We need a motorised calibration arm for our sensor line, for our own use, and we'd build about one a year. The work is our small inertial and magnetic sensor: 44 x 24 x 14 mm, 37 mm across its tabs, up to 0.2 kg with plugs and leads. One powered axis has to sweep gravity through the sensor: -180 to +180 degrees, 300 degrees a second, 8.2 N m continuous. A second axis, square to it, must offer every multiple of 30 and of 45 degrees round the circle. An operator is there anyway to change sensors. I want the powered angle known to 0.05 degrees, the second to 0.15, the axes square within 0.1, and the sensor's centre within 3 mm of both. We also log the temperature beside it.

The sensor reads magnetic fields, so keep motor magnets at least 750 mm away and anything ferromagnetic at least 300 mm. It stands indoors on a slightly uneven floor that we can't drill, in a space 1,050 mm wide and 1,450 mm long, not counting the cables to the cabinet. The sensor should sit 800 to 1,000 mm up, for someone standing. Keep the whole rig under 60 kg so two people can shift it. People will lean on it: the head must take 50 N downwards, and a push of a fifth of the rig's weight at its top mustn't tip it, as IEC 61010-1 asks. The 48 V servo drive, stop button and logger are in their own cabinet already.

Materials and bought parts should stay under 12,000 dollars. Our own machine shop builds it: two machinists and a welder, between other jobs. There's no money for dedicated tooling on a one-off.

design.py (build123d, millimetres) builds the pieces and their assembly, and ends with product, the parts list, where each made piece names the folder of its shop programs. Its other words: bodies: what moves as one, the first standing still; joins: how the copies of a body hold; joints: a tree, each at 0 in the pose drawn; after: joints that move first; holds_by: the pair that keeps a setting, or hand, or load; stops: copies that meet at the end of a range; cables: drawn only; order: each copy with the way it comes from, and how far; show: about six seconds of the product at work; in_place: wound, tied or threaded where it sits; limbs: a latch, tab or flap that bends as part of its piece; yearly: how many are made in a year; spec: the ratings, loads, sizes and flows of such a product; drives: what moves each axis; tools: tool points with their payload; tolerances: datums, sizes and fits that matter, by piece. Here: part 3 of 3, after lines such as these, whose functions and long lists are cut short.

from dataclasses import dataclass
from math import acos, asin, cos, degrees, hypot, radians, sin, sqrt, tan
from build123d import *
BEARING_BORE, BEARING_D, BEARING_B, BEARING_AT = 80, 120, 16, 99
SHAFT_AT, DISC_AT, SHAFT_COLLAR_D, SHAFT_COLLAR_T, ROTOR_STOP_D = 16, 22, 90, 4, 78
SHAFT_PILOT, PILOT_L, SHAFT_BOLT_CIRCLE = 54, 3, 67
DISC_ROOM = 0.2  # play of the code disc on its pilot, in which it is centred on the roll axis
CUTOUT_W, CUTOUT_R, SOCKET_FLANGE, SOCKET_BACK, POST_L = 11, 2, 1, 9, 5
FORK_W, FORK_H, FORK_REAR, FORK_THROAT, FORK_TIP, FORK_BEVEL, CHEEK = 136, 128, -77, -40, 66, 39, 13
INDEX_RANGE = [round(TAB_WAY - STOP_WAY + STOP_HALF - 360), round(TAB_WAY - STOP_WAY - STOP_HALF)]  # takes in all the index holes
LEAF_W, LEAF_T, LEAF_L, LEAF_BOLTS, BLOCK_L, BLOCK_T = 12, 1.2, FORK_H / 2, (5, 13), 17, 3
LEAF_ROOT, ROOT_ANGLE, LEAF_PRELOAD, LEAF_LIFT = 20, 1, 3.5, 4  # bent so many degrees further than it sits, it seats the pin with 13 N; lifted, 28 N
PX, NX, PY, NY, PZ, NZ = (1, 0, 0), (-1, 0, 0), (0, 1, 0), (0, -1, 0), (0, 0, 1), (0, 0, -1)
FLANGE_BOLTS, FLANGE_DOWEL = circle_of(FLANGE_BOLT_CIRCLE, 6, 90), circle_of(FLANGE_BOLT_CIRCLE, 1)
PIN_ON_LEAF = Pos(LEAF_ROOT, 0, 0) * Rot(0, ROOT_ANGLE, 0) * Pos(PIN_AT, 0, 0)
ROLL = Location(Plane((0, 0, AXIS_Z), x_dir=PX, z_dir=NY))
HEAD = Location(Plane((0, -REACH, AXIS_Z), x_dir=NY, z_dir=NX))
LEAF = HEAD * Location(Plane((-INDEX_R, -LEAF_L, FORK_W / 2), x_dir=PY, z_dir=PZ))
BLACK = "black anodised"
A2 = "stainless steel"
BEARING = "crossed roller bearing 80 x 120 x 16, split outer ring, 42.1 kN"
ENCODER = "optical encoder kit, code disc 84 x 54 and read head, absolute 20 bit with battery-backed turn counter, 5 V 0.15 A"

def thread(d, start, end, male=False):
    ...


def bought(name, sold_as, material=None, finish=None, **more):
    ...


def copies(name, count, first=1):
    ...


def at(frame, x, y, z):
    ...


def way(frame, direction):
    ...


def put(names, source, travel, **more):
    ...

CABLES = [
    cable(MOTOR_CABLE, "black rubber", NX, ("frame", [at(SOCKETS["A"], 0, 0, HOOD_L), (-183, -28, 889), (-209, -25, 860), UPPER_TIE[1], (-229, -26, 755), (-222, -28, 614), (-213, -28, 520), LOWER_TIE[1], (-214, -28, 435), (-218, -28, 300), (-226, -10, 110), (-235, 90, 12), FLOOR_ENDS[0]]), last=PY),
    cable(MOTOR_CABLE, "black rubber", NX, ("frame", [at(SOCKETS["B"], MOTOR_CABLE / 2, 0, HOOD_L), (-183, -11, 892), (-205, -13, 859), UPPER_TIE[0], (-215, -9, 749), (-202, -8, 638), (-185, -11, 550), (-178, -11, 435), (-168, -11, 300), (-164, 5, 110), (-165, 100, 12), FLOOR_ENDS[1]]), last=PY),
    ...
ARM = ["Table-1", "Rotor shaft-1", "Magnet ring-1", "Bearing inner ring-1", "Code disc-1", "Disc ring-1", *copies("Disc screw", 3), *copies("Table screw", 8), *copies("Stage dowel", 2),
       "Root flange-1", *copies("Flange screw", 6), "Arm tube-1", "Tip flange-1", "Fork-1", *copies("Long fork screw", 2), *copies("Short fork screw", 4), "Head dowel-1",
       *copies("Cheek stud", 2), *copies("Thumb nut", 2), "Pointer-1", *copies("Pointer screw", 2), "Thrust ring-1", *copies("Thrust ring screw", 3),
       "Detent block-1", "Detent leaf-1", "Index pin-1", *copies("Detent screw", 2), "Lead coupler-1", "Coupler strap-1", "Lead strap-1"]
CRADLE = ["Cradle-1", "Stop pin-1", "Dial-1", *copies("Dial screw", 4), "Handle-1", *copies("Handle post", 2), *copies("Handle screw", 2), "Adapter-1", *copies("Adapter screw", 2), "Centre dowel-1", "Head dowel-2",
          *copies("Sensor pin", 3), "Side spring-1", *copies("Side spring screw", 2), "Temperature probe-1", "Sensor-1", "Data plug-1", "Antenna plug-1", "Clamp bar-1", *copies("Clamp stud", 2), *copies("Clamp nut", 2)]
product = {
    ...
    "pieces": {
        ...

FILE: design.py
        **bought("Bearing outer ring", BEARING, "bearing steel", "ground steel", grams=402.4),
        **bought("Bearing inner ring", BEARING, "bearing steel", "ground steel", grams=297.6),
        **bought("Code disc", ENCODER, "stainless steel", grams=13), **bought("Read head", ENCODER, "aluminium", "black plastic", grams=12),
        **bought("Front cover screw", "ISO4762 M4x12", A2), **bought("Table screw", "ISO4762 M5x20"), **bought("Stage dowel", "ISO2338 4x12"),
        **bought("Disc screw", "ISO4762 M2.5x6"), **bought("Rear cover screw", "ISO4762 M3x10"), **bought("Read head screw", "ISO4762 M3x16"),
        **bought("Board spacer", "round spacer M2.5 x 3, bore 2.7, outside 5, nylon", "pa6", "natural white nylon", grams=0.05),
        **bought("Lead clip", "nylon P-clip 3 mm, 10 wide, M4, black", "pa6", "black plastic", grams=0.5), **bought("Lead clip screw", "ISO7045 M4x10"), **bought("Wiring cap screw", "ISO4762 M3x25"),
        **bought("Board screw", "ISO4762 M2.5x10"), **bought("Box screw", "ISO4762 M3x25"), **bought("Plug screw", "ISO7045 M3x25"),
        **bought("Power socket", "D-sub panel socket, shell A, 3W3, 3 power contacts 40 A", "tinned steel", "tin", grams=14),
        **bought("Feedback socket", "D-sub panel socket, shell B, 25 contacts 5 A", "tinned steel", "tin", grams=12),
        **bought("Power plug", "D-sub cable plug in a metal hood, shell A, 3W3, 3 power contacts 40 A", "zinc die casting", "nickel", grams=60),
        **bought("Feedback plug", "D-sub cable plug in a metal hood, shell B, 25 contacts 5 A", "zinc die casting", "nickel", grams=70),
        **bought("Jack post", "D-sub jack post M3 x 5 + 6", "brass", "nickel", grams=0.8, threads=[thread(3, (0, 0, 0), (0, 0, -6), True), thread(3, (0, 0, POST_L), (0, 0, 0.5))]),
        **bought("Upper cable tie", "cable tie 3.6 x 140, nylon, 180 N", "pa66", "natural white nylon", grams=0.7, flexible=True),
        **bought("Lower cable tie", "cable tie 3.6 x 100, nylon, 180 N", "pa66", "natural white nylon", grams=0.5, flexible=True),
        **bought("Flange screw", "ISO4762 M6x16", A2),
        **bought("Long fork screw", "ISO4762 M6x40", "brass"), **bought("Short fork screw", "ISO4762 M6x30", "brass"),
        **bought("Head dowel", "ISO2338 4x12", "brass"), **bought("Stop pin", "ISO2338 4x12", "brass"), **bought("Centre dowel", "ISO2338 6x16", "brass"), **bought("Sensor pin", "ISO2338 3x16", "brass"),
        **bought("Cheek stud", "ROD M5x95", "titanium grade 5", "titanium"), **bought("Clamp stud", "ROD M4x40", "brass"),
        **bought("Dial screw", "ISO7045 M3x10", "brass"), **bought("Thrust ring screw", "ISO7045 M3x10", "brass"), **bought("Detent screw", "ISO7045 M3x10", "brass"),
        **bought("Side spring screw", "ISO7045 M3x6", "brass"), **bought("Pointer screw", "ISO7045 M3x10", "titanium grade 2", "titanium"),
        **bought("Handle screw", "ISO4762 M4x30", "brass"), **bought("Adapter screw", "ISO4762 M4x16", "brass"),
        **bought("Temperature probe", "Pt100 temperature probe 3 x 18, unplated brass sheath, non-magnetic", "brass", grams=1),
        **bought("Sensor", "inertial and magnetic orientation sensor 44 x 24 x 14, 5 V 80 mA", "aluminium", BLACK, grams=23),
        **bought("Data plug", "micro-D cable plug, 9 contacts, non-magnetic", "pbt", "black plastic", grams=3),
        **bought("Antenna plug", "MMCX coaxial plug, non-magnetic", "brass", "gold", grams=1),
        **bought("Lead coupler", "in-line connector pair 13 x 60, 10 contacts and coax, plastic shell", "pbt", "black plastic", grams=14),
        **bought("Coupler strap", "hook-and-loop strap 12 x 350", "fabric", "black fabric", grams=3),
        **bought("Lead strap", "hook-and-loop strap 12 x 380", "fabric", "black fabric", grams=3),
        **bought("Logger plug", "D-sub cable plug in a metal hood, shell A, 11W1, 10 contacts 5 A and coax", "zinc die casting", "nickel", grams=55),
    },
    "bodies": {"frame": ["Granite slab-1"], "arm": ARM, "cradle": CRADLE},
    "joins": [
        *[[rail_end, rail_side, "weld"] for rail_end in copies("End rail", 2) for rail_side in copies("Side rail", 2)],  # TIG, as all welds here
        ["Leg cap-1", "End rail-1", "weld"], ["Leg cap-2", "End rail-2", "weld"], ["Leg cap-3", "End rail-2", "weld"], ["Leg cap-2", "Side rail-1", "weld"], ["Leg cap-3", "Side rail-2", "weld"],
        *[[name, f"Leg-{k}", "weld"] for name, legs in (("Left brace-1", (1, 2)), ("Right brace-1", (1, 3)), ("Front brace-1", (2, 3))) for k in legs],
        ["Left brace-1", "Right brace-1", "weld"],
        *[[end, f"Leg-{k}", "weld"] for k, sole in enumerate(["Foot plate-1", *copies("Outrigger", 2)], 1) for end in (f"Leg cap-{k}", sole)],
        *[[f"Rivet nut-{k}", f"Side rail-{2 - k % 2}", "crimp"] for k in (1, 2, 3, 4)], ["Earth rivet nut-1", "End rail-1", "crimp"],
        *[[name, "Granite slab-1", "glue"] for name in copies("Slab insert", 2)],  # the epoxy sets with the motor plate screwed on as a jig, which draws the heads onto the stone; 15 N m in the end
        ["Stator-1", "Housing-1", "glue"], ["Magnet ring-1", "Rotor shaft-1", "glue"],
        ["Name plate-1", "Housing-1", "glue"], ["Rating plate-1", "Housing-1", "glue"],
        ["Stage dowel-1", "Rotor shaft-1", "press"], ["Stage dowel-2", "Table-1", "press"],
        ["Root flange-1", "Arm tube-1", "weld"], ["Tip flange-1", "Arm tube-1", "weld"],  # then the root's seat is trued, and the tip's from it, parallel within 0.02
        ["Head dowel-1", "Tip flange-1", "press"], ["Head dowel-2", "Cradle-1", "press"], ["Centre dowel-1", "Cradle-1", "press"], ["Stop pin-1", "Cradle-1", "press"],
        *[[name, "Adapter-1", "press"] for name in copies("Sensor pin", 3)],
        *[[name, "Fork-1", "glue"] for name in copies("Cheek stud", 2)], *[[name, "Adapter-1", "glue"] for name in copies("Clamp stud", 2)],  # thread locker
        ["Temperature probe-1", "Adapter-1", "glue"], ["Index pin-1", "Detent leaf-1", "stake"],
        ["Data plug-1", "Sensor-1", "press"], ["Antenna plug-1", "Sensor-1", "press"],  # held by the contacts' springs and by a snap ring
        ["Coupler strap-1", "Arm tube-1", "tie"], ["Coupler strap-1", "Lead coupler-1", "tie"], ["Lead strap-1", "Arm tube-1", "tie"],  # closed by hook and loop
    ],
    "joints": [
        {"name": "roll", "type": "hinge", "on": "frame", "moves": "arm", "at": at(ROLL, 0, 0, BEARING_AT + BEARING_B / 2), "axis": NY, "range": [-180, 180]},
        {"name": "index", "type": "hinge", "on": "arm", "moves": "cradle", "at": at(HEAD, 0, 0, 0), "axis": NX, "range": INDEX_RANGE, "after": {"latch": LEAF_LIFT},
         "holds_by": ["Fork-1", "Cradle-1"]},
    ],
    "stops": [{"joint": "index", "at": end, "between": ["Stop pin-1", "Thrust ring-1"]} for end in INDEX_RANGE],
    "limbs": [{"name": "latch", "of": "Detent leaf-1", "box": [[LEAF_ROOT, -LEAF_W, -LEAF_W], [2 * LEAF_L, LEAF_W, LEAF_W]], "at": at(LEAF, LEAF_ROOT, 0, BLOCK_T + LEAF_T / 2), "axis": way(LEAF, NY),
               "range": [0, LEAF_LIFT], "with": ["Index pin-1"]}],
    "drives": [{"joint": "roll", "by": ["Stator-1", "Magnet ring-1"], "rated": 8.2, "peak": 19.8, "speed": 300, "brake": False}],
    "tools": [{"on": "Adapter-1", "at": at(HEAD, 0, 0, 0), "payload_kg": 0.2}],
    "tolerances": {"Rotor shaft": {"features": [{"at": [(SHAFT_PILOT - DISC_ROOM) / 2, 0, (SHAFT_AT + DISC_AT) / 2], "position": DISC_ROOM / 4}]}},  # the pilot leaves the code disc its room
    "cables": CABLES,
    "order": [  # the screws in the stage, on the arm and in the head go in with thread locker
        put("End rail-1", PZ, 100), put("Side rail-1", NX, 100), put("Side rail-2", PX, 100), put("End rail-2", NY, 100),
        put(copies("Leg cap", 3), NZ, 20), put("Leg-1", NZ, 100), put("Leg-2", NZ, 100), put("Leg-3", NZ, 100),
        put("Left brace-1", NZ, 260), put("Right brace-1", NZ, 260), put("Front brace-1", NZ, 260), put(["Foot plate-1", *copies("Outrigger", 2)], NZ, 30),
        put(copies("Rivet nut", 4), PZ, 30), put("Earth rivet nut-1", NZ, 20),
        *[step for k in (1, 2, 3) for step in ({"group": f"foot {k}", "steps": [{"put": [f"Foot stud-{k}", f"Foot base-{k}"]}, put(f"Foot lock nut-{k}", PZ, 50)]}, put(f"@foot {k}", NZ, 50))],
        {"group": "slab", "steps": [{"put": ["Granite slab-1"]}, put(copies("Slab insert", 2), NZ, 55)]},
        put(copies("Slab pad", 4), PZ, 10), put("@slab", PZ, 50), put(copies("Slab washer", 4), PZ, 20), put(copies("Slab screw", 4), PZ, 70),
        put("Motor plate-1", PZ, 30), put(copies("Plate screw", 2), PZ, 260),
        put("Earth lug-2", PY, 10), put("Earth screw-2", PY, 20), put("Earth lug-3", NZ, 10), put("Rail earth screw-1", NZ, 20),

        {"group": "stage", "steps": [
            {"put": ["Housing-1"]},
            {"group": "rotor", "steps": [{"put": ["Rotor shaft-1"]}, put("Stage dowel-1", NY, 15), put("Magnet ring-1", PY, 80), put(["Bearing outer ring-1", "Bearing inner ring-1"], NY, 25)]},
            put("@rotor", NY, 110), put("Front cover-1", NY, 20), put(copies("Front cover screw", 8), NY, 25),
            put("Table-1", NY, 25), put(copies("Table screw", 8), NY, 40), put("Stage dowel-2", NY, 15),
            put(["Stator-1", "Windings-1", "Motor leads-1"], PY, 100),  # let down into its seat over a rotor that its bearing already holds
            put("Connector box-1", NX, 20), put(copies("Box screw", 2), NX, 40), put(["Power socket-1", "Feedback socket-1"], NX, 45), put(copies("Jack post", 4), NX, 15),  # the leads are laid through the open back
            put("Code disc-1", PY, 30), put("Disc ring-1", PY, 30), put(copies("Disc screw", 3), PY, 35),  # tightened once the track is centred within 0.005, with the rotor turning in its bearing
            {"group": "rear cover", "steps": [
                {"put": ["Rear cover-1"]}, put("Read head-1", NY, 20), put(copies("Read head screw", 2), NY, 25),
                put(copies("Board spacer", 2), PY, 15), put("Feedback board-1", PY, 15), put(copies("Board screw", 2), PY, 20)]},
            put("@rear cover", PY, 30), put(copies("Rear cover screw", 4), PY, 20),
            put("Earth lug-1", PY, 15), put("Earth screw-1", PY, 20), put(copies("Lead clip", 2), PY, 15), put(copies("Lead clip screw", 2), PY, 20),
            put("Wiring cap-1", PY, 30), put(copies("Wiring cap screw", 4), PY, 35),
            put("Name plate-1", PZ, 10), put("Rating plate-1", NX, 30)]},
        put("@stage", NY, 40), put(copies("Stage screw", 4), NY, 140),
        put(["Power plug-1", "Feedback plug-1"], NX, 20), put(copies("Plug screw", 4), NX, 50),
        {"group": "tube", "steps": [{"put": ["Arm tube-1"]}, put("Root flange-1", PY, 40), put("Tip flange-1", NY, 40), put("Head dowel-1", NY, 15)]},
        put("@tube", NY, 20), *[{"put": [f"Flange screw-{k}"], "path": [way(ROLL, (0, 0, 30)), way(ROLL, (x, y, 0))]} for k, (x, y) in enumerate(FLANGE_BOLTS, 1)],
        put("Fork-1", NY, 20), put(copies("Long fork screw", 2) + copies("Short fork screw", 4), NY, 160),
        {"group": "cradle", "steps": [
            {"put": ["Cradle-1"]}, put(["Centre dowel-1", "Head dowel-2"], PY, 20), put("Stop pin-1", PX, 15),
            {"group": "adapter", "steps": [{"put": ["Adapter-1"]}, put(copies("Sensor pin", 3), PY, 15), put("Side spring-1", PY, 15), put(copies("Side spring screw", 2), PY, 20),
                                           put(copies("Clamp stud", 2), PY, 20), put("Temperature probe-1", NX, 30)]},
            put("@adapter", PY, 70), put(copies("Adapter screw", 2), PY, 80),
            {"group": "sensor", "steps": [{"put": ["Sensor-1"]}, put(["Data plug-1", "Antenna plug-1"], NX, 10)]},
            put("@sensor", PY, 60), put("Clamp bar-1", PY, 50), put(copies("Clamp nut", 2), PY, 40)]},
        put("@cradle", PX, 145), put("Thrust ring-1", PX, 10), put(copies("Thrust ring screw", 3), PX, 20),
        put("Pointer-1", NX, 10), put(copies("Pointer screw", 2), NX, 20), put("Dial-1", NX, 10), put(copies("Dial screw", 4), NX, 20),
        {"group": "latch", "steps": [{"put": ["Detent leaf-1"]}, put("Index pin-1", way(LEAF * PIN_ON_LEAF, NZ), 10)]},
        put("Detent block-1", NX, 10), put("@latch", NX, 10), put(copies("Detent screw", 2), NX, 20),
        put(copies("Handle post", 2), NX, 10), put("Handle-1", NX, 10), put(copies("Handle screw", 2), NX, 55),
        put(copies("Cheek stud", 2), PZ, 90), put(copies("Thumb nut", 2), PZ, 55),
        put("Lead coupler-1", PZ, 20), {"put": ["Coupler strap-1"], "in_place": "wound"}, {"put": ["Lead strap-1"], "in_place": "wound"},
        {"put": ["Upper cable tie-1", "Lower cable tie-1"], "in_place": "tied"}, put(["Power plug-2", "Feedback plug-2", "Feedback plug-3", "Logger plug-1"], PY, 50),
    ],
    "show": [
        {"move": {"roll": 90}, "seconds": 0.6}, {"move": {"roll": 180}, "seconds": 0.6}, {"move": {"roll": -180}, "seconds": 1.4, "steady": True}, {"move": {"roll": 0}, "seconds": 1},
        {"move": {"latch": LEAF_LIFT}, "seconds": 0.2}, {"move": {"index": -90}, "seconds": 0.7}, {"move": {"latch": 0}, "seconds": 0.2}, {"move": {"roll": 90}, "seconds": 0.6}, {"move": {"roll": 0}, "seconds": 0.6},
        {"move": {"latch": LEAF_LIFT}, "seconds": 0.2}, {"move": {"index": 0}, "seconds": 0.7}, {"move": {"latch": 0}, "seconds": 0.2},
    ],
    "spec": {
        "grams": 45000,
        "volts": 48,
        "loads": [{"on": "Fork-1", "newtons": 50, "way": NZ, "at": at(HEAD, FORK_THROAT - 10, FORK_H / 2, 0)}, {"joint": "roll", "newton_metres": 8.2}],
    },
}
